We build small electric motors for machine-tool makers. Customers who drive ball screws and belts on CNC axes want a stepper motor that runs open loop from a driver in the cabinet.

1. Kind: a three-phase hybrid stepper motor with a 1.2° full step and a shaft at both ends. We plan 20,000 a year.
2. Torque: 8.6 N m holding. 8 N m rated, available up to 300 rpm. It must run to 600 rpm with at least 5 N m left.
3. Driver: the customers' three-phase chopper, 325 V DC bus, 3 A peak a phase.
4. Mounting: NEMA 34 face, 86 mm square, pilot 73 x 2 mm, four M6 socket screws on a 69.6 mm square, put in from the motor's side. Front shaft 14 x 35 mm with a 5 x 5 x 25 mm key; rear shaft 14 x 30 mm, plain.
5. Size: body no longer than 165 mm behind the flange face. Only the cable outlet may leave the 86 mm square, by 15 mm at most. Mass up to 5.5 kg.
6. Shaft load: 220 N radially at 20 mm from the flange and 60 N axially, either way. Bearings to last 20,000 h at 600 rpm.
7. Surroundings: inside machine guards at up to 40 °C, IP40. The motor may stand still at full current in free air without any insulation passing its thermal class.
8. Cable: 7.5 mm screened, four cores, with a male M12 S-coded plug. It leaves sideways and runs toward the flange, and takes a pull of 100 N. All exposed metal is earthed.
9. Cost: USD 60 ex works. Our tool room can take on only one large new press tool for this motor, and we have no people to join coil ends by hand one at a time.

The designer's answer:

**What the numbers ask**

A 1.2° step with three phases means 360 / (6 x 1.2) = 50 rotor teeth. Torque is the hard target, because frame, length and current are all fixed. The 220 N side load, the air gap and the heat of a motor standing still come next.

A smaller motor with a gearbox would reach the torque, but it adds backlash and cost to an open-loop axis. The drive is direct.

**Four short rotors on one shaft**

A hybrid rotor has an axially magnetised ring between two toothed cores. A ring of 45 x 20.3 mm has 1,267 mm² of face, which at 0.71 T gives 0.9 mWb. One ring between two long cores would spread that flux over the whole length. Four modules give four times the flux in the same length.

Each module has two cores of 11.5 mm and a 2.5 mm NdFeB ring, with a 1 mm aluminium spacer to the next. The rotor is 4 x 26.5 − 1 = 105 mm long. With 56 turns at 3 A, or 168 ampere-turns a pole, I estimate 9.5 N m in perfect iron and 8.6 N m in punched sheets. Three modules would give about 6.5 N m. A fifth would make the body 176.5 mm long, past the limit.

**Teeth that put four coils in step**

Twelve poles stand 30° apart. Poles of one phase are 90° apart, which is 12.5 tooth pitches. Poles with four teeth alternate with poles with three, and this makes up the half pitch, so all four coils of a phase are wound the same way. It also leaves 4.2 mm between pole shoes for a winding needle.

The one press tool settles the rest. The 50 mm rotor sheets are blanked from the stator's 50.2 mm bore, which saves a second tool and its steel. The key tab stands a quarter pitch off a tooth. Turning a core over shifts its teeth by half a pitch, so one sheet serves north and south cores. Half-sheared interlocks join the 0.5 mm sheets in the die, without welding or rivets.

**The stack is the housing**

A 3 mm sleeve inside the 86 mm square would leave 2.5 mm of yoke behind the slots. That is just half the 5 mm pole width, with no reserve, and the sleeve is another machined part. Instead, the painted sheet edges are the outside of the motor. The yoke is then at least 4.8 mm thick between poles, and heat leaves straight from the steel.

The corners are notched so that the M6 heads can be reached; a 10 mm head clears the notch by about 0.3 mm.

The caps are die-cast aluminium, which suits 20,000 a year. They weigh about 0.4 kg together. Grey iron would add 0.6 kg and break the mass limit.

Four M4 screws clamp caps and stack. At 1 N m each pulls 1 / (0.2 x 0.004) = 1,250 N. Together they grip with 5,000 N x 0.15 x 0.043 m = 32 N m, against 8.6.

**Keeping a 0.1 mm air gap open**

The magnets pull the rotor sideways with an estimated 9 N for each micron off centre. Caps that fit over the stack's punched outside would need play that the gap can't spare. Each cap therefore has a boss of 50.19 mm in the honed 50.2 mm bore. Boss, bearing pocket and seating face are turned in one chucking.

The shaft must resist the pull too. Under a spread load between bearings 127 mm apart, a 20 mm seat has a stiffness of 77EI/L³ = 57 N/µm, so an offset grows by 57 / (57 − 9) = 1.2. A 14 mm shaft all through has 13.7 N/µm, and the offset would triple. The material is stainless 303: it is non-magnetic, so it doesn't short the magnets, and it turns well.

**Bearings under the belt's pull**

The load acts 31.5 mm in front of the front bearing's middle, which carries 220 x 158.5 / 127 = 275 N. With the rotor 0.09 mm off centre, the worst stack-up, half the magnets' pull adds 405 N. Thrust and preload add up to 60 + 109 = 169 N axially. The equivalent load is 0.56 x 680 + 1.8 x 169 = 685 N.

A 6202, rated at about 7.8 kN, lasts (7,800 / 685)³ = 1,480 million turns, or 41,000 h at 600 rpm. The slimmer 6002 would stay under 20,000 h.

A wave spring behind the rear outer ring holds the rotor forward and takes up the scatter in stack height. It gives 109 N in its 2 mm room and an estimated 64 N at worst tolerances, against 60 N of thrust.

**Winding and insulation for 325 V**

Coils are needle-wound in place from 0.6 mm wire. Glass-filled nylon insulators cover the stack's ends. Polyester liners 0.5 mm thick line the slots and stand 3.2 mm out at both ends for creepage. Their lips leave 2.26 mm for the needle.

The winder wraps each coil end round a pin in the rear insulator. A ring board, soldered to all 24 pins, makes the phases and the star point, so nobody splices coil ends. Three cable cores are then soldered to the board.

Each phase has 3.5 ohm cold. The heat is 1.5 x 3² x 3.5 x 1.38 = 65 W with hot copper. I estimate a 70 K case rise in free air and 17 K more in a phase that holds full current: 40 + 70 + 17 = 127 °C in the wire. The liners reach about 123 °C.

**Bringing the cable out**

The live cores pass through a notch in the rear cap's rim, open toward the stack, so the cap can go on after soldering. Outside, a moulded cover and a saddle close two pairs of jaws on the jacket, from 7.5 to 6.3 mm. A rubber grommet and a flat gasket close the outlet.

The earth core has its own screw in the rear cap and more slack than the live ones. Earth runs on through the bare seats and the interlocks to the front cap.

**Bought parts**

Bearings, wave spring, magnets, pins, wire, key, small screws, earth lug and washer, cable and plug are bought. The M4 tie screws are 140 mm long, longer than standard ones, and are headed to order.

**Order of assembly and service**

1. Hone and paint the stack, fit insulators and liners, wind, then solder and varnish.
2. Press the cores on the shaft, with magnets and spacers glued between them, grind the outside, press on the bearings and magnetise.
3. Set the stator on the front cap. Lower the rotor in between centres, through a 0.05 mm film sleeve that keeps it off the teeth.
4. Fit spring and rear cap, drive the tie screws, then close the outlet.

The cable is soldered inside, so a damaged one means opening the motor. In the field the motor is replaced whole.

**Check against the brief**

- Step of 1.2°: met with 50 teeth. NEMA 34 face: met, with a 73 x 2 mm pilot and holes for M6 on a 69.6 mm square. Shafts: met, 14 x 35 mm with a 25 mm key and 14 x 30 mm plain. The tapers to the 15 mm journals start at the flange face and the rear face and run inward. Set outside the faces, each would take 1 mm from a 14 mm hub's seat.
- Holding torque 8.6 N m and rated 8 N m: to be tested. The estimate equals the target, without reserve. It must be redone for hot, weaker magnets; a shortfall calls for a stronger grade or longer cores.
- Torque at speed: to be tested; estimated at 8 N m to 360 rpm and 5.7 N m at 600.
- Driver: to be tested; winding and insulation are sized for 325 V and 3 A.
- Body length: met, 150 mm against 165. Outlet: met, 13.2 mm proud against 15.
- Mass: about 5 kg by estimate, to be weighed.
- Radial load: met against yield only. The shaft sees about 40 MPa before notch effects, against a yield of about 240. Fatigue isn't shown, and has to be worked out at the sharp 14.4 mm undercut by the front bearing. It also bends by about 5 µm at the rotor, so the air gap under this load is to be tested at worst tolerances.
- Axial load: to be tested. Rearward, the spring has only 4 N in hand at worst, so a shim behind it or a stronger spring must add to this.
- Bearing life: 41,000 h against fatigue by calculation; the grease's life in the hot motor is to be worked out from its maker's data and tested.
- Temperature: to be tested. The wire has 28 K to class F, the liners only 7 K to class B; running hotter, they would need another plastic. The nylon insulators and the board still need a class named. The case can reach 110 °C in free air, which is too hot for plain nitrile rubber, usually good for about 100 °C. Grommet and gasket are therefore of hydrogenated nitrile, which is dearer but good for about 150 °C. The cable's rubber jacket lies in the same heat between the jaws, and its rating is still to be checked.
- IP40: to be tested. There is no shaft seal. Both caps' shaft holes are 16.5 mm, which leaves a ring gap of (16.5 − 15) / 2 = 0.75 mm round the journals, too narrow for a 1 mm probe. Holes of 17.5 mm would leave 1.2 mm, and only the shielded bearing would stop the probe.
- Cable type and direction: met, 7.5 mm, screened, four cores and a male M12 S-coded plug, from the side toward the flange. Pull of 100 N and earth path, which reaches the shaft only through its greased bearings: to be tested.
- Tooling and labour: met, with one large press tool and no coil ends spliced by hand.
- USD 60: not costed; parts and labour are still to be priced. The shared sheet tool, the missing housing and the board serve it.

Two weak spots remain. With every tolerance at its worst, the rotor stands 0.09 mm off centre in a 0.1 mm gap. The belt's pull leaves about 0.005 mm of it. If the shaft's give isn't in that offset yet, 0.09 x 1.2 = 0.108 mm and the rotor rubs. Before release, closer bearing fits or a wider gap must be worked out. There is no brake, so a vertical axis can drop when the supply is cut. The machine's builder must give such an axis a brake that holds without current, and the motor's data sheet, still to be written, must say so.

design.py (build123d, millimetres) builds the pieces and their assembly, and ends with product, the parts list, where each made piece names the folder of its shop programs. Its other words: bodies: what moves as one, the first standing still; joins: how the copies of a body hold; joints: a tree, each at 0 in the pose drawn; flexible: thin and springy; cables: drawn only; order: each copy with the way it comes from, and how far; show: about six seconds of the product at work; stands: false if it is held, hung or bolted down; mounted: what a wall, door or bench holds; set: formed after fitting; hosted: borne by the machine named in part_of; part_of: the larger machine; in_place: wound, tied or threaded where it sits; carries: the load of its use; yearly: how many are made in a year; spec: the ratings, loads, sizes and flows of such a product; drives: what moves each axis; tools: tool points with their payload. Part 1 of 2:

FILE: design.py
"""Three-phase hybrid stepper motor 86H3P150: NEMA 34 frame, four rotor modules, double shaft, 1.2 deg a step."""
from math import atan, cos, hypot, pi, radians, sin, tan

from build123d import *

# Motor coordinates: z runs along the shaft from the flange face to the rear face, y is up, the outlet is on -x.

# Body
FRAME = 86
FRONT_CAP, STACK, REAR_CAP = 17, 112, 21
STACK_END = FRONT_CAP + STACK
BODY = STACK_END + REAR_CAP
NOTCH_TIE, NOTCH_FREE = 29.5, 28  # from the axis to the notch wall beside a tie screw, and to the other wall
CORNER_R, NOTCH_R = 5, 7
RIBS, RIB_PITCH, GROOVE_W = 40, 0.8, 2.2  # a band of fine ribs along each side of the stack, between two grooves
RIB_DEPTH, GROOVE_DEPTH, GROOVE_R = 0.25, 0.6, 0.25
TIE_X, TIE_Y = -25.5, 38
TIE_D = 4
TIE_LENGTH, TIE_HOLE = 140, 4.5
TIE_SEAT, TIE_POCKET, TIE_THREAD, TIE_CSK, TIE_CORE = 9, 8.6, 8.5, 5, 3.1
TIE_PITCH, TIE_ROLLED, TIE_SHANK = 0.7, 16, 3.9
TIE_HEAD, TIE_HEAD_H, TIE_HEAD_EDGE, TIE_KEY, TIE_SOCKET = 7, 4, 0.4, 3.05, 2.2  # ISO 4762 M4
LABEL_D, LABEL_HOLE, LABEL_T = 70, 19, 0.1

# Mounting face, NEMA 34: pilot 73, holes on a square of 69.6
FLANGE_T = 10
MOUNT_PITCH, MOUNT_D = 69.6, 6
MOUNT_HOLE, MOUNT_LENGTH = 6.6, 20
PILOT_D, PILOT_H = 73, 2
DISH_D, DISH_FLOOR = 61, 1.5  # recess inside the pilot

# Stator sheets
SHEET = 0.5
STATOR_SHEETS = round(STACK / SHEET)
ROTOR_D, AIR_GAP = 50, 0.1
BORE = ROTOR_D + 2 * AIR_GAP
POLES, POLE_W = 12, 5
POLE_STEP, POLE_PAIRS = 360 / POLES, POLES // 2
SHOE, YOKE, SLOT_R = 27.5, 37.5, 1  # from the axis to the back of a pole shoe and to the slot's floor
ROTOR_TEETH = 50
ROTOR_PITCH = 360 / ROTOR_TEETH
TOOTH_W, STATOR_GAP_DEPTH, ROTOR_GAP_DEPTH = 1.25, 1.2, 1.5
POLE_TEETH = [(4, 6.9), (3, ROTOR_PITCH)]  # teeth and their pitch in degrees, on odd and even poles
TIE_PUNCH, OPENING_LENGTH = 4.3, 7
LOCK_D, LOCK_H, LOCK_TIGHT = 2, 0.25, 0.02  # interlocks: half-sheared pegs that the die presses into the pits of the next sheet
LOCK_X, LOCK_Y = 24.3, 39.3  # one in each corner, outside the yoke's flux
DOWEL_AT, DOWEL_ANGLE, DOWEL_HOLE = 41, 60, 2.5  # holes for the insulators' dowels
BORE_LEAD_IN = 0.3

# Winding
LINER_T = 0.5
LINER_LIP, LINER_BEAD = 3.7, 0.5  # the lips cover the backs of the pole shoes, end in a bead, and leave 2.2 between them for the winding needle
LINER_CUFF = 3.2  # 3.2 of creepage from the wire to the iron, over the cuffs at both ends and round the lips on the shoes
LINER_LENGTH = STACK + 2 * LINER_CUFF
PLATE_T, PLATE_IN, PLATE_OUT, FINGER_EDGE = 3.5, 26.1, 39, 0.4
WINDOW_PLAY, WINDOW_FUNNEL, NEEDLE_GAP = 0.15, 2, 2  # the windows widen by so many degrees toward the side that the liners come from
CHEEK_T, CHEEK_H, WALL_T, WALL_H = 1.1, 7, 1.2, 8.5
FINGER_CORE_W, FINGER_CORE_LENGTH, FINGER_CORE_DEPTH = 2.2, 8.5, 2.3
EAR_W, EAR_T, DOWEL_D, DOWEL_H = 4, 1.8, 2.2, 3
WIRE_D, TURNS, COIL_OHMS, AMPS = 0.6, 56, 0.88, 3
COIL_BUILD = (1.3, 4.4)  # two layers at the shoe and seven at the yoke: the coils of a slot stay 4.8 apart, and behind the liner's lips
SHELF_UNDER, SHELF_T, SHELF_IN, SHELF_SIDE, SHELF_DRAFT = 9.5, 2, 30.3, 2.8, 3  # over each slot, clear of the winding needle
STOP_W, STOP_IN = 1.2, 37.8
SHELF_TOP = SHELF_UNDER + SHELF_T
PIN_X, PIN_Y = 32.3, 4.5  # the two terminal pins of a coil, from its pole's middle line
PIN_W, PIN_LENGTH, PIN_POINT, PIN_HOLE = 0.8, 6, 0.25, 1  # a square pin in a round hole: its corners cut in, and stretch the wall by only 1 %
PIN_D = hypot(PIN_W, PIN_W)
RISER_Y, WRAP_PLAY = 2.4, 0.04
PAD_CIRCLE = hypot(PIN_X, PIN_Y)
STANDOFF_D, STANDOFF_H, PEG_D, PEG_PLAY, PEG_HEAD, PEG_HEAD_H = 3.2, 1.4, 1.8, 0.1, 3.4, 0.8
BOARD_AT = SHELF_TOP + STANDOFF_H
BOARD_T, BOARD_OUT, BOARD_BORE, BOARD_HOLE = 1.6, 38, 54, 1.3
RING_D, RING_BORE, RING_T = 74, 55, 0.25

# Rotor
MODULES, CORE_SHEETS = 4, 23
CORE, CORE_BORE = CORE_SHEETS * SHEET, 20
MAGNET_D, MAGNET_BORE, MAGNET_T = 45, 20.3, 2.5
SPACER_T = 1
CORE_LOCKS, CORE_LOCK_AT = 3, 16
MODULE_STEP = 2 * CORE + MAGNET_T + SPACER_T
ROTOR_LENGTH = MODULES * MODULE_STEP - SPACER_T
ROTOR_START = FRONT_CAP + (STACK - ROTOR_LENGTH) / 2  # 2 from each boss: the wave spring goes solid after 1.5
CORE_KEY_W, CORE_KEY_DEPTH, CORE_TAB_PLAY, CORE_TAB_TIP, CORE_TAB_R = 4, 1.3, 0.04, 8.9, 0.3

# Bearings 6202-2Z C3 and their seats
BEARING_BORE, BEARING_D, BEARING_W, INNER_RING_D, SHIELD_D = 15, 35, 11, 21.4, 29
BALL_D, BALL_CIRCLE, SHIELD_T, SHIELD_SUNK, BEARING_EDGE = 6, 25.2, 0.6, 0.3, 0.6
FRONT_BEARING, REAR_BEARING = 6, 133
POCKET_D = BEARING_D + 0.02  # H7: the outer rings slide
RELIEF_D, RELIEF_DEPTH = 29, 0.5
SPIGOT_D, SPIGOT_H, SPIGOT_RELIEF = BORE - 0.01, 1.5, 0.4  # each boss centres its cap in the stator's bore: a push fit, as its play comes off the air gap
SPRING_D, SPRING_BORE, SPRING_T, SPRING_WAVES, SPRING_FREE, SPRING_PRESS = 34.8, 28, 0.46, 3, 3.9, 0.2
SPRING_GAP = 4  # degrees between the ends of its strip

# Shaft
SHAFT_D, REAR_SHAFT, END_CHAMFER = 14, 30, 0.5
CENTRE_D, CENTRE_CONE, CENTRE_DEPTH = 2.5, 5.3, 5.5  # DIN 332 A 2.5 x 5.3
FRONT_SHAFT = 35
JOURNAL_D = BEARING_BORE + 0.01  # m5
SEAT_D, COLLAR_D = CORE_BORE + 0.04, 21.5  # the cores' seat is knurled, then ground to this size; both are shoulders of 19.2 to 21.6 for a 6202
UNDERCUT_D, UNDERCUT_W = 14.4, 1.3  # run-out for the grinding wheel
KEY_W, KEY_LENGTH, KEY_DEPTH, KEY_AT = 5, 25, 3, -19  # DIN 6885 A 5 x 5 x 25
KEYWAY_W, KEYWAY_LENGTH = KEY_W - 0.03, KEY_LENGTH + 0.2  # P9

# Caps
SHAFT_HOLE, EDGE_R, LEAD_IN = 16.5, 0.5, 0.4  # the hole leaves 0.75 round the journals, which keeps a 1 mm probe out
DRAFT_OUT, DRAFT_IN, DRAFT_PLASTIC, STOCK = 1, 2, 0.6, 0.5
ROOM, ROOM_R, FLOOR_R = 39.6, 4, 1  # twelve-sided room for the coil ends
FRONT_FLOOR, REAR_FLOOR = 6, 4
SPRING_ROOM = BODY - REAR_FLOOR - REAR_BEARING - BEARING_W  # the spring's preload holds the rotor forward against the shaft's thrust, at any height of the stack
BOSS_D = 51  # as cast, at its tip
HOLLOW_IN, HOLLOW_OUT, HOLLOW_W, HOLLOW_FLOOR = 36, 46.5, 5.4, 3.5  # bays for the insulators' ears, which core out the corners too
WAY_X, WAY_W, WAY_DEPTH, WAY_R = 2.5, 6.6, 16.6, 1.5  # notch for the three live cores, off the outlet's middle

# Outlet: x across it, y along the motor from the stack's end, z out from the motor's side
COVER_W, COVER_FRONT, COVER_REAR, COVER_BASE_H, COVER_H = 37, -3.5, 20.5, 6.5, 12
COVER_BEVEL_W, COVER_BEVEL, COVER_R = 9, 3.5, 1.5
HOOD_W, HOOD_TOP_W, HOOD_SLOPE, HOOD_LEAN = 26, 22, 7, 0.5
COVER_WALL = 1.8
COVER_SCREW_X, COVER_SCREW_Y, COVER_SCREW_D, COVER_SCREW_LENGTH = 14.4, 4.5, 3, 8
COVER_HOLE, COVER_POCKET, COVER_BOSS, COVER_SEAT = 3.4, 6, 8.6, 2.2
GASKET_T, GASKET_FITTED, GASKET_WEB = 1.5, 1.2, 3.1
FOOT_W, FOOT_PLAY = 5.2, 0.2  # a foot under each screw stops the cover when the gasket is squeezed by a fifth
CABLE_D = 7.5
CONDUCTOR_D, CABLE_H = 1.6, 5.8  # cores of 0.75 mm2 in thin-wall ETFE
NECK_D, GROMMET_RIM, GROMMET_LIP, BOOT_LENGTH, BOOT_TIP = 9.6, 0.8, 1.6, 9, 9.2
GROMMET_GROOVE, GROMMET_SQUEEZE = COVER_WALL + 0.3, 0.6  # the cover's slot squeezes the neck's wall by a fifth
ANCHOR_W, ANCHOR_H, ANCHOR_R = 15, 10, 3  # the grommet's flange is shut in between the cover's wall and the jaws
JAW_FRONT, JAW_PITCH, JAW_T, JAW_SPLIT = 0.4, 3.2, 1.2, 0.8  # two pairs of jaws, on the cover and on the saddle
JAW_BITE, JAW_R = 0.6, 4.6  # each bites so far into the jacket, which bulges to the sides
SADDLE_W, SADDLE_T, SADDLE_KEY_H, SADDLE_PLAY, HEEL_H = 16, 1.6, 1.4, 0.15, 2.8
EARTH_X, EARTH_Y, EARTH_ANGLE, EARTH_LENGTH = -10.8, 13.2, -25, 5
LUG_T, LUG_D, LUG_HOLE, LUG_BARREL, LUG_BORE, LUG_NECK, LUG_LENGTH = 0.8, 5.5, 3.2, 3.4, 1.7, 5, 9.8  # ring terminal R1.25-3
WASHER_D, WASHER_T = 6, 0.4  # DIN 6798 A 3.2
PLUG_D, PLUG_NUT, PLUG_BODY, PLUG_SCREW, PLUG_THREAD, PLUG_THREAD_D = 20, 14, 24, 10, 9, 12  # M12 plug: lengths from the cable on

UP = (Align.CENTER, Align.CENTER, Align.MIN)
DOWN = (Align.CENTER, Align.CENTER, Align.MAX)


def turned(x, y, angle):
    """The point x, y turned about the axis."""
    a = radians(angle)
    return x * cos(a) - y * sin(a), x * sin(a) + y * cos(a)


def slope(height, angle):
    return height * tan(radians(angle))


SIDES = range(0, 360, 90)
TIES = [turned(TIE_X, TIE_Y, a) for a in SIDES]
MOUNTS = [turned(MOUNT_PITCH / 2, MOUNT_PITCH / 2, a) for a in SIDES]
LOCKS = [turned(LOCK_X, LOCK_Y, a) for a in SIDES]
DOWELS = [turned(DOWEL_AT, 0, DOWEL_ANGLE + a) for a in SIDES]
ROTOR_LOCKS = [turned(0, CORE_LOCK_AT, k * 360 / CORE_LOCKS) for k in range(CORE_LOCKS)]
POLE_ANGLES = [180 + k * POLE_STEP for k in range(POLES)]  # pole 1 faces the outlet
PINS = [turned(PIN_X, y, a) for a in POLE_ANGLES for y in (-PIN_Y, PIN_Y)]  # start and finish of each coil
PEGS = [turned(PAD_CIRCLE, 0, a + 45) for a in SIDES]
PADS = [turned(PAD_CIRCLE, 0, POLE_ANGLES[k]) for k in (-1, 0, 1)]  # the leads of phases B, A and C
JAWS = [JAW_FRONT + JAW_T / 2 + k * JAW_PITCH for k in (0, 1)]
JAW_REAR = JAWS[-1] + JAW_T / 2
OUTLET_HOLES = [(-COVER_SCREW_X, COVER_SCREW_Y), (COVER_SCREW_X, COVER_SCREW_Y), (EARTH_X, EARTH_Y)]
OUTLET_SEAT = Plane((-FRAME / 2, 0, 0), x_dir=(0, -1, 0), z_dir=(-1, 0, 0))  # on the rear cap


# Outlines. A corner is (x, y, radius).

def rounded(corners):
    with BuildSketch() as shape:
        with BuildLine():
            Polyline(*[c[:2] for c in corners], close=True)
        make_face()
        for radius in sorted({c[2] for c in corners} - {0}):
            spots = [Vector(c[:2]) for c in corners if c[2] == radius]
            fillet([v for v in shape.vertices() if any((Vector(v) - s).length < 1e-4 for s in spots)], radius)
    return shape.sketch


def body_corners(ribbed=False):
    """The notched square of the stack and the caps."""
    top, floor, band = FRAME / 2, FRAME / 2 - GROOVE_DEPTH, RIBS * RIB_PITCH / 2
    side = [(NOTCH_FREE, top, CORNER_R)]
    if ribbed:
        groove = [(band + GROOVE_W, top, 0), (band + GROOVE_W, floor, GROOVE_R), (band, floor, GROOVE_R)]
        ribs = [(band - k * RIB_PITCH / 2, top if k % 2 else top - RIB_DEPTH, 0) for k in range(2 * RIBS + 1)]
        side += groove + ribs + [(-x, y, r) for x, y, r in groove[::-1]]
    side += [(-NOTCH_TIE, top, CORNER_R), (-NOTCH_TIE, NOTCH_FREE, NOTCH_R)]
    return [(*turned(x, y, a), r) for a in SIDES for x, y, r in side]


def twelve_corners(across, radius=0):
    """A twelve-sided outline with a flat at each pole, this far from the axis."""
    return [(*turned(across, slope(across, POLE_STEP / 2), a), radius) for a in POLE_ANGLES]


def slot_corners(inset=0, radius=0):
    """The winding slot between the pole on +x and the next one."""
    side, inner, outer = POLE_W / 2 + inset, SHOE + inset, YOKE - inset
    near = [(inner, slope(inner, POLE_STEP / 2), 0), (inner, side, radius), (outer, side, radius), (outer, slope(outer, POLE_STEP / 2), radius)]
    return near + [(*turned(x, -y, POLE_STEP), r) for x, y, r in (near[2], near[1])]


def stator_gaps():
    """Angle and width of each gap between two teeth of a pole, and of each opening between two poles."""
    gaps, openings = [], []
    for k, pole in enumerate(POLE_ANGLES):
        (teeth, pitch), (next_teeth, next_pitch) = POLE_TEETH[k % 2], POLE_TEETH[(k + 1) % 2]
        gaps += [(pole + (n - (teeth - 2) / 2) * pitch, radians(pitch) * BORE / 2 - TOOTH_W) for n in range(teeth - 1)]
        last, first = pole + (teeth - 1) * pitch / 2, pole + POLE_STEP - (next_teeth - 1) * next_pitch / 2
        openings.append(((last + first) / 2, radians(first - last) * BORE / 2 - TOOTH_W))
    return gaps, openings


ROTOR_GAP_W = radians(ROTOR_PITCH) * ROTOR_D / 2 - TOOTH_W
ROTOR_GAP_START = 90 - ROTOR_PITCH / 4  # a quarter pitch off the key tab: a core that is turned over stands half a pitch on


def cover_corners(inset=0):
    """The outlet cover in plan."""
    x, front, rear, r = COVER_W / 2 - inset, COVER_FRONT + inset, COVER_REAR - inset, max(COVER_R - inset, 0.6)
    bevel = atan(COVER_BEVEL / COVER_BEVEL_W)
    half = [(x, front, r), (x, COVER_REAR - COVER_BEVEL - inset * tan(pi / 4 - bevel / 2), r), (COVER_W / 2 - COVER_BEVEL_W - inset * tan(bevel / 2), rear, r)]
    return half + [(-u, v, r) for u, v, r in half[::-1]]


def hood_corners(width, front, rear, radius):
    """The cover's upper tier in plan: its rear corners follow the base's bevels."""
    flat = min(COVER_W / 2 - COVER_BEVEL_W, width / 2 - (HOOD_W - HOOD_TOP_W) / 2)
    half = [(width / 2, front, radius), (width / 2, rear - (width / 2 - flat) * COVER_BEVEL / COVER_BEVEL_W, radius), (flat, rear, radius)]
    return half + [(-u, v, r) for u, v, r in half[::-1]]


# Stator

def stator_face():
    gaps, openings = stator_gaps()
    slot = rounded(slot_corners(radius=SLOT_R))
    with BuildSketch() as face:
        add(rounded(body_corners(ribbed=True)))
        with PolarLocations(0, POLES):
            add(slot, mode=Mode.SUBTRACT)
        Circle(BORE / 2, mode=Mode.SUBTRACT)
        for angle, width in gaps[:len(gaps) // POLE_PAIRS]:
            with PolarLocations(BORE / 2, POLE_PAIRS, angle):
                SlotOverall(2 * STATOR_GAP_DEPTH, width, mode=Mode.SUBTRACT)
        for angle, width in openings[:2]:
            with PolarLocations(SHOE, POLE_PAIRS, angle):
                Rectangle(OPENING_LENGTH, width, mode=Mode.SUBTRACT)
        with Locations(*TIES):
            Circle(TIE_PUNCH / 2, mode=Mode.SUBTRACT)
        with Locations(*DOWELS):
            Circle(DOWEL_HOLE / 2, mode=Mode.SUBTRACT)
    return face.sketch


def locking_sheet(face, locks, last=False):
    """A sheet with a pit below and a peg above at each interlock. The last sheet of a pack is pierced there, and so parts it from the next."""
    with BuildPart() as sheet:
        extrude(face, SHEET, dir=(0, 0, 1))
        with Locations(*locks):
            Cylinder(LOCK_D / 2, SHEET if last else LOCK_H, align=UP, mode=Mode.SUBTRACT)
        if not last:
            with Locations(*[(x, y, SHEET) for x, y in locks]):
                Cylinder((LOCK_D + LOCK_TIGHT) / 2, LOCK_H, align=UP)
    return sheet.part


def make_stator_lamination():
    return locking_sheet(stator_face(), LOCKS)


def make_stator_end_lamination():
    with BuildPart() as sheet:
        add(locking_sheet(stator_face(), LOCKS, last=True))
        with Locations((0, 0, SHEET)):  # leads the rotor and the rear cap's spigot in
            Cone(BORE / 2 - BORE_LEAD_IN, BORE / 2 + BORE_LEAD_IN, 2 * BORE_LEAD_IN, align=DOWN, mode=Mode.SUBTRACT)
    return sheet.part


def liner_corners():
    """The liner's section: along the iron from one lip round the slot to the other, and back on the inside, over both beads."""
    tip, crest = POLE_W / 2 + LINER_LIP, SHOE + LINER_T + LINER_BEAD
    bead = [(crest, tip, 0), (crest, tip - LINER_T, 0), (SHOE + LINER_T, tip - LINER_T, 0)]
    sides = []
    for inset, lip in ((0, [(SHOE, tip, 0)]), (LINER_T, bead)):
        sides.append([*lip, *slot_corners(inset, SLOT_R - inset)[1:], *[(*turned(x, -y, POLE_STEP), r) for x, y, r in lip[::-1]]])
    return sides[0] + sides[1][::-1]


def make_slot_liner():
    with BuildPart() as liner:
        extrude(rounded(liner_corners()), LINER_LENGTH, dir=(0, 0, 1))
    return liner.part


def liner_windows(rear):
    """The windows in an insulator's plate, one over each slot."""
    with BuildPart() as windows:
        with BuildSketch(Plane.XY.offset(PLATE_T if rear else 0)):
            with PolarLocations(0, POLES):
                add(rounded(slot_corners(-WINDOW_PLAY, SLOT_R)))
        extrude(amount=-PLATE_T if rear else PLATE_T, taper=-WINDOW_FUNNEL)
    return windows.part


def drafted_ring(inner, outer, start, end):
    """A twelve-sided wall between these two z, with its sizes as they would be at z = 0."""
    lean = slope(start, DRAFT_PLASTIC)
    with BuildPart() as ring:
        extrude(Pos(0, 0, start) * rounded(twelve_corners(outer - lean)), end - start, taper=DRAFT_PLASTIC)
        extrude(Pos(0, 0, start) * rounded(twelve_corners(inner + lean)), end - start, taper=-DRAFT_PLASTIC, mode=Mode.SUBTRACT)
    return ring.part


def finger_cores():
    with BuildPart() as cores:
        with BuildSketch():
            with PolarLocations((SHOE + YOKE) / 2, POLES):
                SlotOverall(FINGER_CORE_LENGTH, FINGER_CORE_W)
        extrude(amount=FINGER_CORE_DEPTH, taper=DRAFT_OUT)
    return cores.part


def insulator_body(rear):
    """Lies on the stack at z = 0. A finger on each pole carries the coil's end over the liners' cuffs, between a cheek and the wall."""
    ear = DOWEL_ANGLE if rear else 180 - DOWEL_ANGLE
    side = POLE_W / 2 - WINDOW_PLAY - (0 if rear else slope(PLATE_T, WINDOW_FUNNEL))
    edge = rounded([(side - FINGER_EDGE, PLATE_T, 0), (side, PLATE_T - FINGER_EDGE, 0), (side + 2, PLATE_T - FINGER_EDGE, 0), (side + 2, PLATE_T, 0)])
    with BuildPart() as edges:
        for face in (edge, mirror(edge, Plane.YZ, mode=Mode.PRIVATE)):
            extrude(Plane.YZ.offset(SHOE) * face, YOKE - SHOE, dir=(1, 0, 0))
    with BuildPart() as body:
        add(drafted_ring(PLATE_IN, PLATE_OUT, 0, PLATE_T))
        add(drafted_ring(PLATE_IN, PLATE_IN + CHEEK_T, PLATE_T, CHEEK_H))
        add(drafted_ring(PLATE_OUT - WALL_T, PLATE_OUT, PLATE_T, SHELF_TOP if rear else WALL_H))
        with BuildSketch():  # ears
            with PolarLocations(DOWEL_AT - EAR_W / 2, len(DOWELS), ear):
                SlotCenterToCenter(EAR_W, EAR_W)
        extrude(amount=EAR_T, taper=DRAFT_OUT)
        with PolarLocations(DOWEL_AT, len(DOWELS), ear):  # dowels
            Cone(DOWEL_D / 2 - slope(DOWEL_H, DRAFT_IN), DOWEL_D / 2, DOWEL_H, align=DOWN)
        chamfer(body.edges().group_by(Axis.Z)[0], LEAD_IN)
        add(liner_windows(rear), mode=Mode.SUBTRACT)
        add(finger_cores(), mode=Mode.SUBTRACT)
        with BuildSketch():  # the needle's way between two cheeks
            with PolarLocations(SHOE, POLES, POLE_STEP / 2):
                Rectangle(4, NEEDLE_GAP)
        extrude(amount=CHEEK_H, taper=-DRAFT_PLASTIC, mode=Mode.SUBTRACT)
        with PolarLocations(0, POLES):  # the fingers' edges are broken for the wire
            add(edges.part, mode=Mode.SUBTRACT)
    return body.part


def make_end_insulator():
    return insulator_body(rear=False)


def shelf_blocks():
    """The shelves, carried down to the plate: what the mould's core fills under them."""
    outer, start = PLATE_OUT - 0.3, PLATE_T - FINGER_EDGE
    half = [(SHELF_IN, SHELF_SIDE, 1), (outer, SHELF_SIDE, 0), (outer, slope(outer, POLE_STEP / 2), 0)]
    shelf = rounded(half + [(*turned(x, -y, POLE_STEP), r) for x, y, r in (half[1], half[0])])
    with BuildPart() as blocks:
        with BuildSketch(Plane.XY.offset(start)):
            with PolarLocations(0, POLES):
                add(shelf)
        extrude(amount=SHELF_TOP - start, taper=SHELF_DRAFT)
    return blocks.part


def terminal_insulator_blank():
    """As moulded: each peg is long enough for its head, and leads the board onto the pins."""
    start, tail = PLATE_T - FINGER_EDGE, PEG_HEAD_H * (PEG_HEAD / PEG_D) ** 2
    with BuildPart() as shelves:
        add(shelf_blocks())
        with BuildSketch(Plane.XY.offset(start)):
            with PolarLocations(0, POLES):
                add(rounded(slot_corners(-WINDOW_PLAY)))
        extrude(amount=SHELF_UNDER - start, taper=DRAFT_PLASTIC, mode=Mode.SUBTRACT)
        with BuildSketch(Plane.XY.offset(SHELF_UNDER)):  # a rib under each shelf stops the liner
            with PolarLocations(STOP_IN + 1, POLES, POLE_STEP / 2):
                Rectangle(2, STOP_W)
        extrude(amount=LINER_CUFF - SHELF_UNDER, taper=DRAFT_PLASTIC)
    with BuildPart() as insulator:
        add(insulator_body(rear=True))
        add(shelves.part)
        with Locations((0, 0, SHELF_TOP)):
            with PolarLocations(PAD_CIRCLE, POLES, POLE_STEP / 2):  # standoffs keep the board off the wrapped wire
                Cylinder(STANDOFF_D / 2, STANDOFF_H, align=UP)
            with Locations(*PINS):
                Cylinder(PIN_HOLE / 2, SHELF_T, align=DOWN, mode=Mode.SUBTRACT)
        with Locations(*[(x, y, BOARD_AT) for x, y in PEGS]):
            Cone(PEG_D / 2, PEG_D / 2 - slope(BOARD_T + tail, DRAFT_PLASTIC), BOARD_T + tail + LEAD_IN, align=UP)
        chamfer(insulator.edges().group_by(Axis.Z)[-1], LEAD_IN)
    return insulator.part


def make_terminal_insulator():
    """The rear insulator. Its shelves hold the pins and carry the board, over which its four pegs are staked hot."""
    top = BOARD_AT + BOARD_T
    with BuildPart() as insulator:
        add(terminal_insulator_blank())
        split(bisect_by=Plane.XY.offset(top), keep=Keep.BOTTOM)
        with Locations(*[(x, y, top) for x, y in PEGS]):
            Cylinder(PEG_HEAD / 2, PEG_HEAD_H, align=UP)
    return insulator.part


def make_terminal_pin():
    with BuildPart() as pin:
        Box(PIN_W, PIN_W, PIN_LENGTH, align=UP)
        chamfer(pin.faces().filter_by(Plane.XY).edges(), PIN_POINT)
    return pin.part


def make_coil():
    """The turns round the pole on +x, tight on the liners and drawn as one body. Both ends are wrapped round their pins. z = 0 is the stack's middle."""
    width, length, shelf = POLE_W + 2 * LINER_T, STACK + 2 * PLATE_T, STACK / 2 + SHELF_TOP
    with BuildPart() as coil:
        for x, build in zip((SHOE + LINER_T, YOKE - LINER_T), COIL_BUILD):
            with BuildSketch(Plane.YZ.offset(x)):
                RectangleRounded(width + 2 * build, length + 2 * build, build)
        loft(ruled=True)
        with BuildSketch():  # the pole with its liners
            add(rounded(twelve_corners(YOKE)))
            with PolarLocations(0, 2, -POLE_STEP, 2 * POLE_STEP):
                add(rounded(slot_corners(LINER_T, SLOT_R - LINER_T)), mode=Mode.SUBTRACT)
        extrude(amount=length / 2, both=True, mode=Mode.SUBTRACT)
        for side in (1, -1):
            with BuildLine(Plane.YZ.offset(PIN_X)) as lead:
                FilletPolyline((side * RISER_Y, length / 2 + WIRE_D), (side * RISER_Y, shelf + WIRE_D), (side * (PIN_Y - (PIN_D + WIRE_D) / 2), shelf + WIRE_D), radius=WIRE_D)
            with BuildSketch(Plane.XY.offset(length / 2 + WIRE_D)):
                with Locations((PIN_X, side * RISER_Y)):
                    Circle(WIRE_D / 2)
            sweep(path=lead.wire())
            with Locations((PIN_X, side * PIN_Y, shelf)):
                add(make_ring(PIN_D + 2 * WIRE_D, PIN_D + WRAP_PLAY, 2 * WIRE_D))
    return coil.part


def board_face():
    with BuildSketch() as face:
        add(rounded(twelve_corners(BOARD_OUT)))
        Circle(BOARD_BORE / 2, mode=Mode.SUBTRACT)
        with Locations(*PEGS):
            Circle(PEG_D / 2 + PEG_PLAY, mode=Mode.SUBTRACT)
    return face.sketch


def make_connection_board():
    with BuildPart() as board:
        extrude(board_face(), BOARD_T)
        with Locations(*PINS, *PADS):
            Hole(BOARD_HOLE / 2)
    return board.part


def make_ring(d, bore, thickness):
    with BuildPart() as ring:
        with BuildSketch():
            Circle(d / 2)
            Circle(bore / 2, mode=Mode.SUBTRACT)
        extrude(amount=thickness)
    return ring.part


def make_cover_ring():
    return make_ring(RING_D, RING_BORE, RING_T)


def make_label():
    return make_ring(LABEL_D, LABEL_HOLE, LABEL_T)


# Rotor

def rotor_face():
    with BuildSketch() as face:
        Circle(ROTOR_D / 2)
        with PolarLocations(ROTOR_D / 2, ROTOR_TEETH, ROTOR_GAP_START):
            SlotOverall(2 * ROTOR_GAP_DEPTH, ROTOR_GAP_W, mode=Mode.SUBTRACT)
        Circle(CORE_BORE / 2, mode=Mode.SUBTRACT)
        with Locations((0, CORE_TAB_TIP)):  # key tab
            RectangleRounded(CORE_KEY_W - CORE_TAB_PLAY, 3, CORE_TAB_R, align=(Align.CENTER, Align.MIN))
    return face.sketch


def make_rotor_lamination():
    return locking_sheet(rotor_face(), ROTOR_LOCKS)


def make_rotor_end_lamination():
    return locking_sheet(rotor_face(), ROTOR_LOCKS, last=True)


def make_magnet():
    return make_ring(MAGNET_D, MAGNET_BORE, MAGNET_T)


def make_module_spacer():
    return make_ring(MAGNET_D, MAGNET_BORE, SPACER_T)


def shaft_profile():
    """Radius and z from the front end to the rear end, without the undercuts."""
    end, journal, collar, seat, c = SHAFT_D / 2, JOURNAL_D / 2, COLLAR_D / 2, SEAT_D / 2, END_CHAMFER
    front, shoulder, rear = -FRONT_SHAFT, FRONT_BEARING + BEARING_W, BODY + REAR_SHAFT
    return [(end - c, front), (end, front + c), (end, 0), (journal, 1), (journal, shoulder), (collar, shoulder), (collar, ROTOR_START),
            (seat, ROTOR_START), (seat, REAR_BEARING - 1), (seat - 0.3, REAR_BEARING), (journal, REAR_BEARING), (journal, BODY - 1),
            (end, BODY), (end, rear - c), (end - c, rear)]


UNDERCUTS = [FRONT_BEARING + BEARING_W - UNDERCUT_W, REAR_BEARING]


def make_shaft():
    cone = (CENTRE_CONE - CENTRE_D) / 2 / tan(radians(30))
    centre = [(CENTRE_CONE / 2, 0), (CENTRE_D / 2, cone), (CENTRE_D / 2, CENTRE_DEPTH - slope(CENTRE_D / 2, 31)), (0, CENTRE_DEPTH)]
    with BuildPart() as shaft:
        with BuildSketch(Plane.XZ):
            with BuildLine():
                Polyline(*[(r, z - FRONT_SHAFT) for r, z in centre[::-1]], *shaft_profile(), *[(r, BODY + REAR_SHAFT - z) for r, z in centre], close=True)
            make_face()
            with Locations(*[(UNDERCUT_D / 2, z) for z in UNDERCUTS]):
                Rectangle(1, UNDERCUT_W, align=Align.MIN, mode=Mode.SUBTRACT)
        revolve(axis=Axis.Z)
        with BuildSketch(Plane.XZ.offset(KEY_DEPTH - SHAFT_D / 2)):  # keyway of the output end
            with Locations((0, KEY_AT)):
                SlotOverall(KEYWAY_LENGTH, KEYWAY_W, rotation=90)
        extrude(amount=-SHAFT_D / 2, mode=Mode.SUBTRACT)
        with BuildSketch(Plane.XZ.offset(CORE_KEY_DEPTH - SEAT_D / 2)):  # groove for the cores' tabs, open at the rear
            with Locations((0, (ROTOR_START + REAR_BEARING) / 2)):
                SlotCenterToCenter(REAR_BEARING - ROTOR_START, CORE_KEY_W, rotation=90)
        extrude(amount=-SHAFT_D / 2, mode=Mode.SUBTRACT)
    return shaft.part


def make_key():
    with BuildPart() as key:
        with BuildSketch():
            SlotOverall(KEY_LENGTH, KEY_W, rotation=90)
        extrude(amount=KEY_W)
        chamfer(key.faces().filter_by(Plane.XY).edges(), 0.25)
    return key.part


def make_bearing_inner_ring():
    with BuildPart() as ring:
        add(make_ring(INNER_RING_D, BEARING_BORE, BEARING_W))
        fillet(ring.edges().filter_by(GeomType.CIRCLE).group_by(SortBy.RADIUS)[0], BEARING_EDGE)
        with Locations((0, 0, BEARING_W / 2)):  # raceway
            Torus(BALL_CIRCLE / 2, BALL_D / 2 + 0.02, mode=Mode.SUBTRACT)
    return ring.part


def make_bearing_outer_ring():
    # With both shields, and the balls drawn as the ring that they run in
    with BuildPart() as ring:
        add(make_ring(BEARING_D, SHIELD_D, BEARING_W))
        fillet(ring.edges().filter_by(GeomType.CIRCLE).group_by(SortBy.RADIUS)[-1], BEARING_EDGE)
        with Locations((0, 0, SHIELD_SUNK), (0, 0, BEARING_W - SHIELD_SUNK - SHIELD_T)):
            add(make_ring(SHIELD_D, INNER_RING_D + 0.1, SHIELD_T))
        with Locations((0, 0, BEARING_W / 2)):
            Torus(BALL_CIRCLE / 2, BALL_D / 2)
    return ring.part


def make_wave_spring():
    """One turn of strip, open in a trough. As fitted, drawn a little higher than its room."""
    wave = (SPRING_ROOM + SPRING_PRESS - SPRING_T) / 2
    angles = [SPRING_GAP / 2, *range(10, 360, 10), 360 - SPRING_GAP / 2]
    rims = [Edge.make_spline([Vector(*turned(d / 2, 0, a), wave * (1 - cos(radians(SPRING_WAVES * a)))) for a in angles], parameters=angles)
            for d in (SPRING_BORE, SPRING_D)]
    with BuildPart() as spring:
        add(Solid.extrude(Face.make_surface_from_curves(*rims), (0, 0, SPRING_T)))
    return spring.part


# Caps

def coil_room(depth):
    """The room for the coil ends round the bearing boss, from the seating face at z = 0 up to its floor."""
    with BuildPart() as room:
        extrude(Pos(0, 0, -STOCK) * rounded(twelve_corners(ROOM + slope(STOCK, DRAFT_IN), ROOM_R)), depth + STOCK, taper=DRAFT_IN)
        with Locations((0, 0, -STOCK)):
            Cone(BOSS_D / 2, BOSS_D / 2 + slope(depth + STOCK, DRAFT_IN), depth + STOCK, align=UP, mode=Mode.SUBTRACT)
        fillet(room.faces().sort_by(Axis.Z)[-1].edges(), FLOOR_R)
    return room.part


def corner_hollows(mouth, floor):
    """Cored from the seating face, between these two z."""
    with BuildPart() as hollows:
        with BuildSketch(Plane.XY.offset(mouth)):
            with PolarLocations((HOLLOW_IN + HOLLOW_OUT) / 2, len(DOWELS), DOWEL_ANGLE):
                SlotOverall(HOLLOW_OUT - HOLLOW_IN, HOLLOW_W)
        extrude(amount=floor - mouth, taper=DRAFT_IN)
        fillet(hollows.edges().filter_by_position(Axis.Z, floor - 0.01, floor + 0.01), FLOOR_R)
    return hollows.part


def boss_and_pocket(depth, through):
    """As cast, from the seating face at z = 0: the boss's tip, and the core of the bearing pocket and the shaft hole."""
    tip, mouth, hole = -SPIGOT_H - STOCK, POCKET_D / 2 - 0.3, SHAFT_HOLE / 2 - 0.3
    floor = depth - STOCK
    with BuildPart() as boss:
        with Locations((0, 0, tip)):
            Cone(BOSS_D / 2 - slope(SPIGOT_H, DRAFT_IN), BOSS_D / 2, SPIGOT_H, align=UP)
    with BuildPart() as core:
        with Locations((0, 0, tip)):
            Cone(mouth, mouth - slope(floor - tip, 1.5), floor - tip, align=UP)
        fillet(core.edges().sort_by(Axis.Z)[-1], FLOOR_R)
        with Locations((0, 0, floor)):
            Cone(hole, hole - slope(through - floor, 3), through - floor, align=UP)
    return boss.part, core.part


def turned_seat(depth, through, relief=0):
    """What the lathe takes in one chucking, from the seating face at z = 0: face, spigot, bearing pocket and shaft hole."""
    spigot, pocket, hole, c = SPIGOT_D / 2, POCKET_D / 2, SHAFT_HOLE / 2, LEAD_IN
    floor = [(RELIEF_D / 2, depth), (RELIEF_D / 2, depth + relief)] if relief else []
    with BuildPart() as cut:
        with BuildSketch(Plane.XZ):
            with BuildLine():
                Polyline((0, -5), (FRAME, -5), (FRAME, 0), (spigot + 3, 0), (spigot + 3, SPIGOT_RELIEF), (spigot, SPIGOT_RELIEF), (spigot, c - SPIGOT_H),
                         (spigot - c, -SPIGOT_H), (pocket + c, -SPIGOT_H), (pocket, c - SPIGOT_H), (pocket, depth), *floor, (hole, depth + relief), (hole, through), (0, through), close=True)
            make_face()
        revolve(axis=Axis.Z)
    return cut.part


def rear_cap_skin():
    with BuildPart() as skin:
        extrude(Pos(0, 0, -STOCK) * rounded(body_corners()), REAR_CAP + STOCK, taper=DRAFT_OUT)
        fillet(skin.faces().sort_by(Axis.Z)[-1].edges(), EDGE_R)
        with BuildSketch(Plane.XY.offset(-STOCK)):  # pad for the outlet's seat
            with Locations((-FRAME / 2 - 0.7, 0)):
                Rectangle(3, COVER_W + 1, align=(Align.MIN, Align.CENTER))
        extrude(amount=COVER_REAR + STOCK, taper=DRAFT_OUT)
        with Locations(*[(x, y, REAR_CAP) for x, y in TIES]):  # cored, to be drilled and tapped
            Cone(TIE_CORE / 2 - slope(TIE_THREAD, DRAFT_IN), TIE_CORE / 2, TIE_THREAD, align=DOWN, mode=Mode.SUBTRACT)
    return skin.part


def rear_cap_casting():
    depth = REAR_CAP - REAR_FLOOR
    boss, pocket = boss_and_pocket(depth, REAR_CAP)
    with BuildPart() as casting:
        add(rear_cap_skin())
        add(coil_room(depth), mode=Mode.SUBTRACT)
        add(corner_hollows(-STOCK, REAR_CAP - HOLLOW_FLOOR), mode=Mode.SUBTRACT)
        add(boss)
        add(pocket, mode=Mode.SUBTRACT)
        mouth, root = WAY_W / 2 + slope(WAY_DEPTH + STOCK + 1, DRAFT_IN), WAY_W / 2
        way = rounded([(mouth - WAY_X, -STOCK - 1, 0), (root - WAY_X, WAY_DEPTH, WAY_R), (-root - WAY_X, WAY_DEPTH, WAY_R), (-mouth - WAY_X, -STOCK - 1, 0)])
        extrude(Plane.YZ.offset(-SHOE - 5) * way, 15, dir=(-1, 0, 0), mode=Mode.SUBTRACT)
        clear = REAR_CAP - TIE_THREAD + STOCK
        with Locations(*[(x, y, -STOCK) for x, y in TIES]):  # cored lead-ins of the tie screws
            Cone(TIE_PUNCH / 2 + slope(clear, DRAFT_IN), TIE_PUNCH / 2, clear, align=UP, mode=Mode.SUBTRACT)
    return casting.part


def make_rear_cap():
    """z = 0 is the face that seats on the stack."""
    with BuildPart() as cap:
        add(rear_cap_casting())
        add(turned_seat(REAR_CAP - REAR_FLOOR, REAR_CAP), mode=Mode.SUBTRACT)
        with Locations(*[(x, y, REAR_CAP) for x, y in TIES]):  # M4
            CounterSinkHole(TIE_D / 2, TIE_CSK / 2, TIE_THREAD, 90)
        with BuildSketch(OUTLET_SEAT):  # milled flush with the stack
            Rectangle(FRAME, FRAME)
        extrude(amount=2, mode=Mode.SUBTRACT)
        with Locations(OUTLET_SEAT):  # M3 for the cover and the earth screw
            with Locations(*OUTLET_HOLES):
                Hole(COVER_SCREW_D / 2, 9)
    return cap.part


SEAT_IN_FRONT_CAP = Location((0, 0, FRONT_CAP), (180, 0, 0))


def front_cap_casting():
    depth, dish = FRONT_CAP - FRONT_FLOOR, FRONT_CAP - DISH_FLOOR
    boss, pocket = boss_and_pocket(depth, dish)
    with BuildPart() as casting:
        with BuildSketch(Plane.XY.offset(FLANGE_T)):  # flange
            RectangleRounded(FRAME, FRAME, CORNER_R)
        extrude(amount=-FLANGE_T - STOCK, taper=DRAFT_OUT)
        extrude(Pos(0, 0, FLANGE_T) * rounded(body_corners()), FRONT_CAP - FLANGE_T + STOCK, taper=DRAFT_OUT)
        with Locations((0, 0, -STOCK)):  # pilot
            Cone(PILOT_D / 2 + STOCK, PILOT_D / 2 + STOCK + 0.1, PILOT_H, align=DOWN)
        with BuildSketch(Plane.XY.offset(DISH_FLOOR)):
            Circle(DISH_D / 2)
        extrude(amount=-DISH_FLOOR - PILOT_H - STOCK, taper=-30, mode=Mode.SUBTRACT)
        fillet(casting.edges().filter_by(GeomType.CIRCLE).filter_by_position(Axis.Z, DISH_FLOOR, DISH_FLOOR), FLOOR_R)
        with BuildSketch(Plane.XY.offset(TIE_SEAT)):  # pockets for the tie screws' heads, open to the edge
            with PolarLocations(0, 4):
                with Locations((TIE_X, TIE_Y + 5)):
                    SlotCenterToCenter(10, TIE_POCKET, rotation=90)
        extrude(amount=-TIE_SEAT - 1, taper=-3, mode=Mode.SUBTRACT)
        add(SEAT_IN_FRONT_CAP * coil_room(depth), mode=Mode.SUBTRACT)
        add(corner_hollows(FRONT_CAP + STOCK, HOLLOW_FLOOR), mode=Mode.SUBTRACT)
        add(SEAT_IN_FRONT_CAP * boss)
        add(SEAT_IN_FRONT_CAP * pocket, mode=Mode.SUBTRACT)
        with Locations(*[(x, y, -STOCK) for x, y in MOUNTS]):  # cored, to be drilled
            Cone(MOUNT_HOLE / 2 - 0.2, MOUNT_HOLE / 2 - 0.2 - slope(FLANGE_T + STOCK, DRAFT_IN), FLANGE_T + STOCK, align=UP, mode=Mode.SUBTRACT)
    return casting.part


def make_front_cap():
    """z = 0 is the flange face."""
    pilot, c = PILOT_D / 2, LEAD_IN
    with BuildPart() as cap:
        add(front_cap_casting())
        add(SEAT_IN_FRONT_CAP * turned_seat(FRONT_CAP - FRONT_FLOOR, FRONT_CAP, RELIEF_DEPTH), mode=Mode.SUBTRACT)
        with BuildSketch(Plane.XZ):  # flange face and pilot, turned
            with BuildLine():
                Polyline((0, -5), (FRAME, -5), (FRAME, 0), (pilot, 0), (pilot, c - PILOT_H), (pilot - c, -PILOT_H), (0, -PILOT_H), close=True)
            make_face()
        revolve(axis=Axis.Z, mode=Mode.SUBTRACT)
        with Locations(*[(x, y, FLANGE_T) for x, y in MOUNTS]):
            Hole(MOUNT_HOLE / 2, FLANGE_T)
        with Locations(*[(x, y, FRONT_CAP) for x, y in TIES]):
            Hole(TIE_HOLE / 2, FRONT_CAP)
    return cap.part


# Outlet

def arch(d, height):
    """The grommet's section: round above the cable, straight down to the seat."""
    with BuildSketch() as section:
        with Locations((0, height)):
            Circle(d / 2)
        flare = slope(height, 2)
        Polygon((-d / 2 - flare, 0), (d / 2 + flare, 0), (d / 2, height), (-d / 2, height), align=None)
        Rectangle(2 * d, d, align=(Align.CENTER, Align.MAX), mode=Mode.SUBTRACT)
    return section.sketch


def cover_body(wall=0):
    """The cover's outer shape; with a wall, the room in it."""
    ledge, lean = COVER_BASE_H - wall, slope(COVER_BASE_H, DRAFT_OUT)
    front, rear, r = COVER_FRONT + wall + lean, COVER_REAR - wall - lean, max(COVER_R - wall, 0.6)
    with BuildPart() as body:
        extrude(rounded(cover_corners(wall)), ledge, taper=DRAFT_OUT)
        loft([Pos(0, 0, ledge) * rounded(hood_corners(HOOD_W - 1.3 * wall, front + 0.2, rear - 0.2, r)),
              Pos(0, 0, COVER_H - wall) * rounded(hood_corners(HOOD_TOP_W - 1.3 * wall, front + HOOD_LEAN, rear - HOOD_SLOPE + wall / 2, r))], ruled=True)
        fillet(body.faces().sort_by(Axis.Z)[-1].edges(), EDGE_R)
    return body.part


COVER_SCREWS = OUTLET_HOLES[:2]


def cover_outside():
    """What is sunk into the cover from above: the screw pockets."""
    with BuildPart() as pockets:
        with Locations(*[(x, y, COVER_SEAT) for x, y in COVER_SCREWS]):
            Cone(COVER_POCKET / 2, COVER_POCKET / 2 + slope(COVER_H, DRAFT_PLASTIC), COVER_H, align=UP)
    return pockets.part


def foot_corners(side, play=0, end=COVER_W / 2):
    """A foot of the cover in plan, from the cover's end round its screw and back; with play, its notch in the gasket."""
    half = FOOT_W / 2 + play
    corners = [(end, -half, 0), (COVER_SCREW_X - half, -half, half - 0.1), (COVER_SCREW_X - half, half, half - 0.1), (end, half, 0)]
    return [(side * x, COVER_SCREW_Y + side * y, r) for x, y, r in corners]


def jaw_mouth(height, side):
    """The arc that a jaw leaves free, about a cable at this height: above it for side 1, below it for -1."""
    with BuildSketch() as mouth:
        with Locations((0, height + side * (CABLE_D / 2 - JAW_BITE - JAW_R))):
            Circle(JAW_R)
    return mouth.sketch


def make_outlet_cover():
    """z = 0 is the rim that lies on the gasket. Two ribs from boss to boss are the upper jaws of the cable's clamp."""
    height = CABLE_H - GASKET_FITTED
    with BuildPart() as jaws:
        with BuildSketch(Plane.XY.offset(height + JAW_SPLIT / 2)):
            with Locations(*[(0, y) for y in JAWS]):
                Rectangle(COVER_W, JAW_T)
        extrude(amount=COVER_H - height, taper=-DRAFT_PLASTIC)
        extrude(Plane.XZ * jaw_mouth(height, 1), COVER_REAR, both=True, mode=Mode.SUBTRACT)
    with BuildPart() as room:
        add(cover_body(COVER_WALL))
        with Locations(*COVER_SCREWS):  # screw bosses
            Cone(COVER_BOSS / 2, COVER_BOSS / 2 + slope(COVER_H, DRAFT_OUT), COVER_H, align=UP, mode=Mode.SUBTRACT)
        add(jaws.part, mode=Mode.SUBTRACT)
    with BuildPart() as cover:
        add(cover_body())
        add(room.part, mode=Mode.SUBTRACT)
        add(cover_outside(), mode=Mode.SUBTRACT)
        for side in (1, -1):
            extrude(rounded(foot_corners(side)), GASKET_FITTED, dir=(0, 0, -1))
        with Locations(*[(x, y, COVER_SEAT) for x, y in COVER_SCREWS]):
            Hole(COVER_HOLE / 2, COVER_SEAT + GASKET_FITTED)
        extrude(Plane.XZ.offset(-COVER_FRONT) * arch(NECK_D, height), COVER_WALL + 1, dir=(0, 1, 0), mode=Mode.SUBTRACT)
    return cover.part


def make_cable_saddle():
    """The lower jaws, on the rear cap's seat at z = 0. Its key stands in the cap's notch and against the stack; its heel stops the earth lug from turning."""
    key = WAY_W + 2 * slope(WAY_DEPTH - JAW_REAR, DRAFT_IN) - 2 * SADDLE_PLAY
    flank = [(EARTH_X + u, EARTH_Y + v) for u, v in (turned(x, -LUG_BARREL / 2 - SADDLE_PLAY, EARTH_ANGLE) for x in (LUG_NECK, LUG_LENGTH - 1))]
    heel = [(flank[0][0], JAWS[-1], 0), (flank[1][0], JAWS[-1], 0), (*flank[1], EDGE_R), (*flank[0], EDGE_R)]
    with BuildPart() as saddle:
        with BuildSketch():  # floor
            with Locations((0, (JAW_FRONT + JAW_REAR) / 2)):
                Rectangle(SADDLE_W, JAW_REAR - JAW_FRONT)
        extrude(amount=SADDLE_T, taper=DRAFT_PLASTIC)
        with BuildSketch():  # jaws
            with Locations(*[(0, y) for y in JAWS]):
                Rectangle(SADDLE_W, JAW_T)
        extrude(amount=CABLE_H - JAW_SPLIT / 2, taper=DRAFT_PLASTIC)
        fillet(saddle.edges().filter_by(Axis.X).filter_by_position(Axis.Z, SADDLE_T - 0.01, SADDLE_T + 0.01).filter_by_position(Axis.Y, *JAWS), EDGE_R)
        extrude(Plane.XZ * jaw_mouth(CABLE_H, -1), COVER_REAR, both=True, mode=Mode.SUBTRACT)
        extrude(rounded(heel), HEEL_H, taper=DRAFT_PLASTIC)
        with BuildSketch():  # key
            with Locations((WAY_X, 0)):
                Rectangle(key, JAW_REAR, align=(Align.CENTER, Align.MIN))
        extrude(amount=-SADDLE_KEY_H)
        chamfer(saddle.edges().group_by(Axis.Z)[0], LEAD_IN)
    return saddle.part


def gasket_corners():
    """The cover's outline, notched for its feet."""
    outline = cover_corners()
    return [outline[0], *foot_corners(1, FOOT_PLAY), *outline[1:-1], *foot_corners(-1, FOOT_PLAY), outline[-1]]


def gasket_window():
    x, front, rear = COVER_SCREW_X - FOOT_W / 2 - FOOT_PLAY - GASKET_WEB, COVER_FRONT + GASKET_WEB, COVER_REAR - GASKET_WEB
    r, bevel = WASHER_D / 2 + FOOT_PLAY, atan(COVER_BEVEL / COVER_BEVEL_W)
    bay, corner = EARTH_X - r, EARTH_Y + r * tan(pi / 4 - bevel / 2)  # round the earth screw, and along the cover's bevel
    return [(x, front, 1), (x, rear, 1), (bay + (rear - corner) / tan(bevel), rear, 1), (bay, corner, r - 0.1), (bay, EARTH_Y - r, r - 0.1), (-x, EARTH_Y - r, 1), (-x, front, 1)]


def make_outlet_gasket():
    with BuildPart() as gasket:
        with BuildSketch():
            add(rounded(gasket_corners()))
            add(rounded(gasket_window()), mode=Mode.SUBTRACT)
        extrude(amount=GASKET_T)
    return gasket.part


def make_grommet():
    """Slid onto the cable, to seal it and ease its bending. z runs along the cable, out from the cover's front wall; y = 0 stands on the gasket."""
    height, half = CABLE_H - GASKET_FITTED, ANCHOR_W / 2
    anchor = rounded([(-half, 0, 0), (half, 0, 0), (half, ANCHOR_H, ANCHOR_R), (-half, ANCHOR_H, ANCHOR_R)])
    with BuildPart() as grommet:
        extrude(arch(NECK_D + GROMMET_SQUEEZE, height), -GROMMET_GROOVE)
        extrude(arch(NECK_D + 2 * GROMMET_RIM, height), GROMMET_LIP)
        extrude(Pos(0, 0, -GROMMET_GROOVE) * anchor, GROMMET_LIP, dir=(0, 0, -1))
        with Locations((0, height, GROMMET_LIP)):  # boot
            Cone(NECK_D / 2, BOOT_TIP / 2, BOOT_LENGTH, align=UP)
        with Locations((0, height)):
            Hole(CABLE_D / 2)
    return grommet.part

def make_earth_lug():
    """Ring on z = 0, crimp barrel toward +x."""
    with BuildPart() as lug:
        with BuildSketch():
            Circle(LUG_D / 2)
            Rectangle(LUG_NECK + 1, LUG_BARREL - 1, align=(Align.MIN, Align.CENTER))
            Circle(LUG_HOLE / 2, mode=Mode.SUBTRACT)
        extrude(amount=LUG_T)
        with BuildSketch(Plane.YZ.offset(LUG_NECK)):
            with Locations((0, LUG_BARREL / 2 + 0.1)):
                Circle(LUG_BARREL / 2)
                Circle(LUG_BORE / 2, mode=Mode.SUBTRACT)
        extrude(amount=LUG_LENGTH - LUG_NECK)
    return lug.part


def make_earth_washer():
    # Its teeth are left off
    return make_ring(WASHER_D, LUG_HOLE, WASHER_T)


def make_plug():
    """The cable enters at z = 0. The motor's side has the pins, so that the driver's live side has the sockets."""
    screw = PLUG_NUT + PLUG_BODY
    mouth = screw + PLUG_SCREW + PLUG_THREAD
    with BuildPart() as plug:
        Cone(CABLE_D / 2 + 3, PLUG_D / 2 - 1, PLUG_NUT, align=UP)  # gland nut
        with Locations((0, 0, PLUG_NUT)):
            Cylinder(PLUG_D / 2 - 1, PLUG_BODY, align=UP)
        with Locations((0, 0, screw)):  # coupling screw
            Cylinder(PLUG_D / 2, PLUG_SCREW, align=UP)
            Cylinder(PLUG_THREAD_D / 2, mouth - screw, align=UP)
        chamfer([e for e in plug.edges().filter_by(GeomType.CIRCLE) if e.radius == PLUG_D / 2], 0.6)
        with BuildSketch(Plane.XY.offset(mouth)):  # shroud with its key and four pins
            Circle(4.2)
            with Locations((4.2, 0)):
                Rectangle(2, 1.4, mode=Mode.SUBTRACT)
            with PolarLocations(2.9, 4, 45):
                Circle(0.75, mode=Mode.SUBTRACT)
        extrude(amount=-PLUG_THREAD, mode=Mode.SUBTRACT)
        Cylinder(CABLE_D / 2, PLUG_NUT, align=UP, mode=Mode.SUBTRACT)
    return plug.part


# Screws: the head bears at z = 0

def make_pan_screw(d, length):
    """ISO 7045 M3"""
    head, height = 5.6, 2.4
    with BuildPart() as screw:
        Cylinder(head / 2, height, align=UP)
        fillet(screw.edges().sort_by(Axis.Z)[-1], 0.55 * height)
        Cylinder(d / 2, length, align=DOWN)
        chamfer(screw.edges().sort_by(Axis.Z)[0], 0.12 * d)
        extrude(Pos(0, 0, height) * rounded(cross_corners(d)), height / 2, dir=(0, 0, -1), mode=Mode.SUBTRACT)
    return screw.part


def cross_corners(d):
    # The recess of a bought screw in plan, without its taper
    return [(*turned(x, y, a), 0) for a in SIDES for x, y in ((d / 2, -d / 8), (d / 2, d / 8), (d / 8, d / 8))]


def make_tie_screw():
    """Longer than standard screws come: a socket head as ISO 4762 for a key of 3, and M4 on the last 16."""
    with BuildPart() as screw:
        Cylinder(TIE_HEAD / 2, TIE_HEAD_H, align=UP)
        chamfer(screw.edges().sort_by(Axis.Z)[-1], TIE_HEAD_EDGE)
        Cylinder(TIE_SHANK / 2, TIE_LENGTH, align=DOWN)
        with Locations((0, 0, -TIE_LENGTH)):
            Cylinder(TIE_D / 2, TIE_ROLLED, align=UP)
        chamfer(screw.edges().sort_by(Axis.Z)[0], 0.4)
        with BuildSketch(Plane.XY.offset(TIE_HEAD_H)):
            RegularPolygon(TIE_KEY / 2, 6, major_radius=False)
        extrude(amount=-TIE_SOCKET, mode=Mode.SUBTRACT)
    return screw.part


def make_cover_screw():
    return make_pan_screw(COVER_SCREW_D, COVER_SCREW_LENGTH)


def make_earth_screw():
    return make_pan_screw(COVER_SCREW_D, EARTH_LENGTH)


def make_mounting_screw():
    """ISO 4762 M6"""
    with BuildPart() as screw:
        Cylinder(5, 6, align=UP)
        chamfer(screw.edges().sort_by(Axis.Z)[-1], 0.5)
        Cylinder(MOUNT_D / 2, MOUNT_LENGTH, align=DOWN)
        chamfer(screw.edges().sort_by(Axis.Z)[0], 0.6)
        with BuildSketch(Plane.XY.offset(6)):
            RegularPolygon(2.5, 6, major_radius=False)
        extrude(amount=-3.3, mode=Mode.SUBTRACT)
    return screw.part


# Places
MOTOR = Location((0, BODY, FRAME / 2), (90, 0, 0))
OUTLET = MOTOR * Pos(0, 0, STACK_END) * Location(OUTLET_SEAT)
OVER = Rot(0, 180, 0)
CORES = [(ROTOR_START + m * MODULE_STEP + k * (CORE + MAGNET_T), (m + k) % 2) for m in range(MODULES) for k in (0, 1)]  # start, and 1 for a south core
EARTH = OUTLET * Pos(EARTH_X, EARTH_Y) * Rot(0, 0, EARTH_ANGLE)
LUG = EARTH * Pos(0, 0, WASHER_T)
PLUG = Location(Plane((-76, 164, PLUG_D / 2), z_dir=(0, 1, 0)))


def at(z, x=0, y=0):
    return MOTOR * Pos(x, y, z)


def in_core(start, south, k):
    """The place of a core's sheet k; a south core is turned over."""
    return at(start + south * CORE) * Rot(0, 180 * south, 0) * Pos(0, 0, k * SHEET)


if __name__ == "__main__":
    stator_lamination, rotor_lamination = make_stator_lamination(), make_rotor_lamination()
    rotor_end_lamination = make_rotor_end_lamination()
    slot_liner, coil, terminal_pin = make_slot_liner(), make_coil(), make_terminal_pin()
    magnet, module_spacer = make_magnet(), make_module_spacer()
    inner_ring, outer_ring = make_bearing_inner_ring(), make_bearing_outer_ring()
    tie_screw, cover_screw, mounting_screw = make_tie_screw(), make_cover_screw(), make_mounting_screw()
    assembly = Compound(children=[
        at(0) * make_front_cap(),  # Front cap-1
        at(STACK_END) * make_rear_cap(),  # Rear cap-1
        *[at(FRONT_CAP + k * SHEET) * stator_lamination for k in range(STATOR_SHEETS - 1)],  # Stator lamination
        at(STACK_END - SHEET) * make_stator_end_lamination(),  # Stator end lamination-1
        *[at(FRONT_CAP - LINER_CUFF) * Rot(0, 0, a) * slot_liner for a in POLE_ANGLES],  # Slot liner
        at(FRONT_CAP) * OVER * make_end_insulator(),  # End insulator-1
        at(STACK_END) * make_terminal_insulator(),  # Terminal insulator-1
        *[at(STACK_END + SHELF_UNDER, x, y) * terminal_pin for x, y in PINS],  # Terminal pin
        *[at(FRONT_CAP + STACK / 2) * Rot(0, 0, a) * coil for a in POLE_ANGLES],  # Coil
        at(STACK_END + BOARD_AT) * make_connection_board(),  # Connection board-1
        at(BODY - REAR_FLOOR - RING_T) * make_cover_ring(),  # Cover ring-1
        at(0) * make_shaft(),  # Shaft-1
        *[in_core(z, south, k) * rotor_lamination for z, south in CORES for k in range(CORE_SHEETS - 1)],  # Rotor lamination
        *[in_core(z, south, CORE_SHEETS - 1) * rotor_end_lamination for z, south in CORES],  # Rotor end lamination
        *[at(z + CORE) * magnet for z, _ in CORES[::2]],  # Magnet
        *[at(z + CORE) * module_spacer for z, _ in CORES[1:-1:2]],  # Module spacer
        *[at(z) * inner_ring for z in (FRONT_BEARING, REAR_BEARING)],  # Bearing inner ring
        *[at(z) * outer_ring for z in (FRONT_BEARING, REAR_BEARING)],  # Bearing outer ring
        at(REAR_BEARING + BEARING_W - SPRING_PRESS / 2) * make_wave_spring(),  # Wave spring-1
        at(KEY_AT, 0, SHAFT_D / 2 - KEY_DEPTH) * Rot(-90, 0, 0) * make_key(),  # Key-1
        *[at(TIE_SEAT, x, y) * OVER * tie_screw for x, y in TIES],  # Tie screw
        at(BODY) * make_label(),  # Label-1
        OUTLET * make_outlet_gasket(),  # Outlet gasket-1
        OUTLET * make_cable_saddle(),  # Cable saddle-1
        OUTLET * Pos(0, 0, GASKET_FITTED) * make_outlet_cover(),  # Outlet cover-1
        OUTLET * Pos(0, COVER_FRONT, GASKET_FITTED) * Rot(90, 0, 0) * make_grommet(),  # Grommet-1
        *[OUTLET * Pos(x, y, GASKET_FITTED + COVER_SEAT) * cover_screw for x, y in COVER_SCREWS],  # Cover screw
        LUG * make_earth_lug(),  # Earth lug-1
        EARTH * make_earth_washer(),  # Earth washer-1
        LUG * Pos(0, 0, LUG_T) * make_earth_screw(),  # Earth screw-1
        *[at(FLANGE_T, x, y) * mounting_screw for x, y in MOUNTS],  # Mounting screw
        PLUG * make_plug(),  # Plug-1
    ])


def copies(piece, count, first=1):
    return [f"{piece}-{k}" for k in range(first, first + count)]
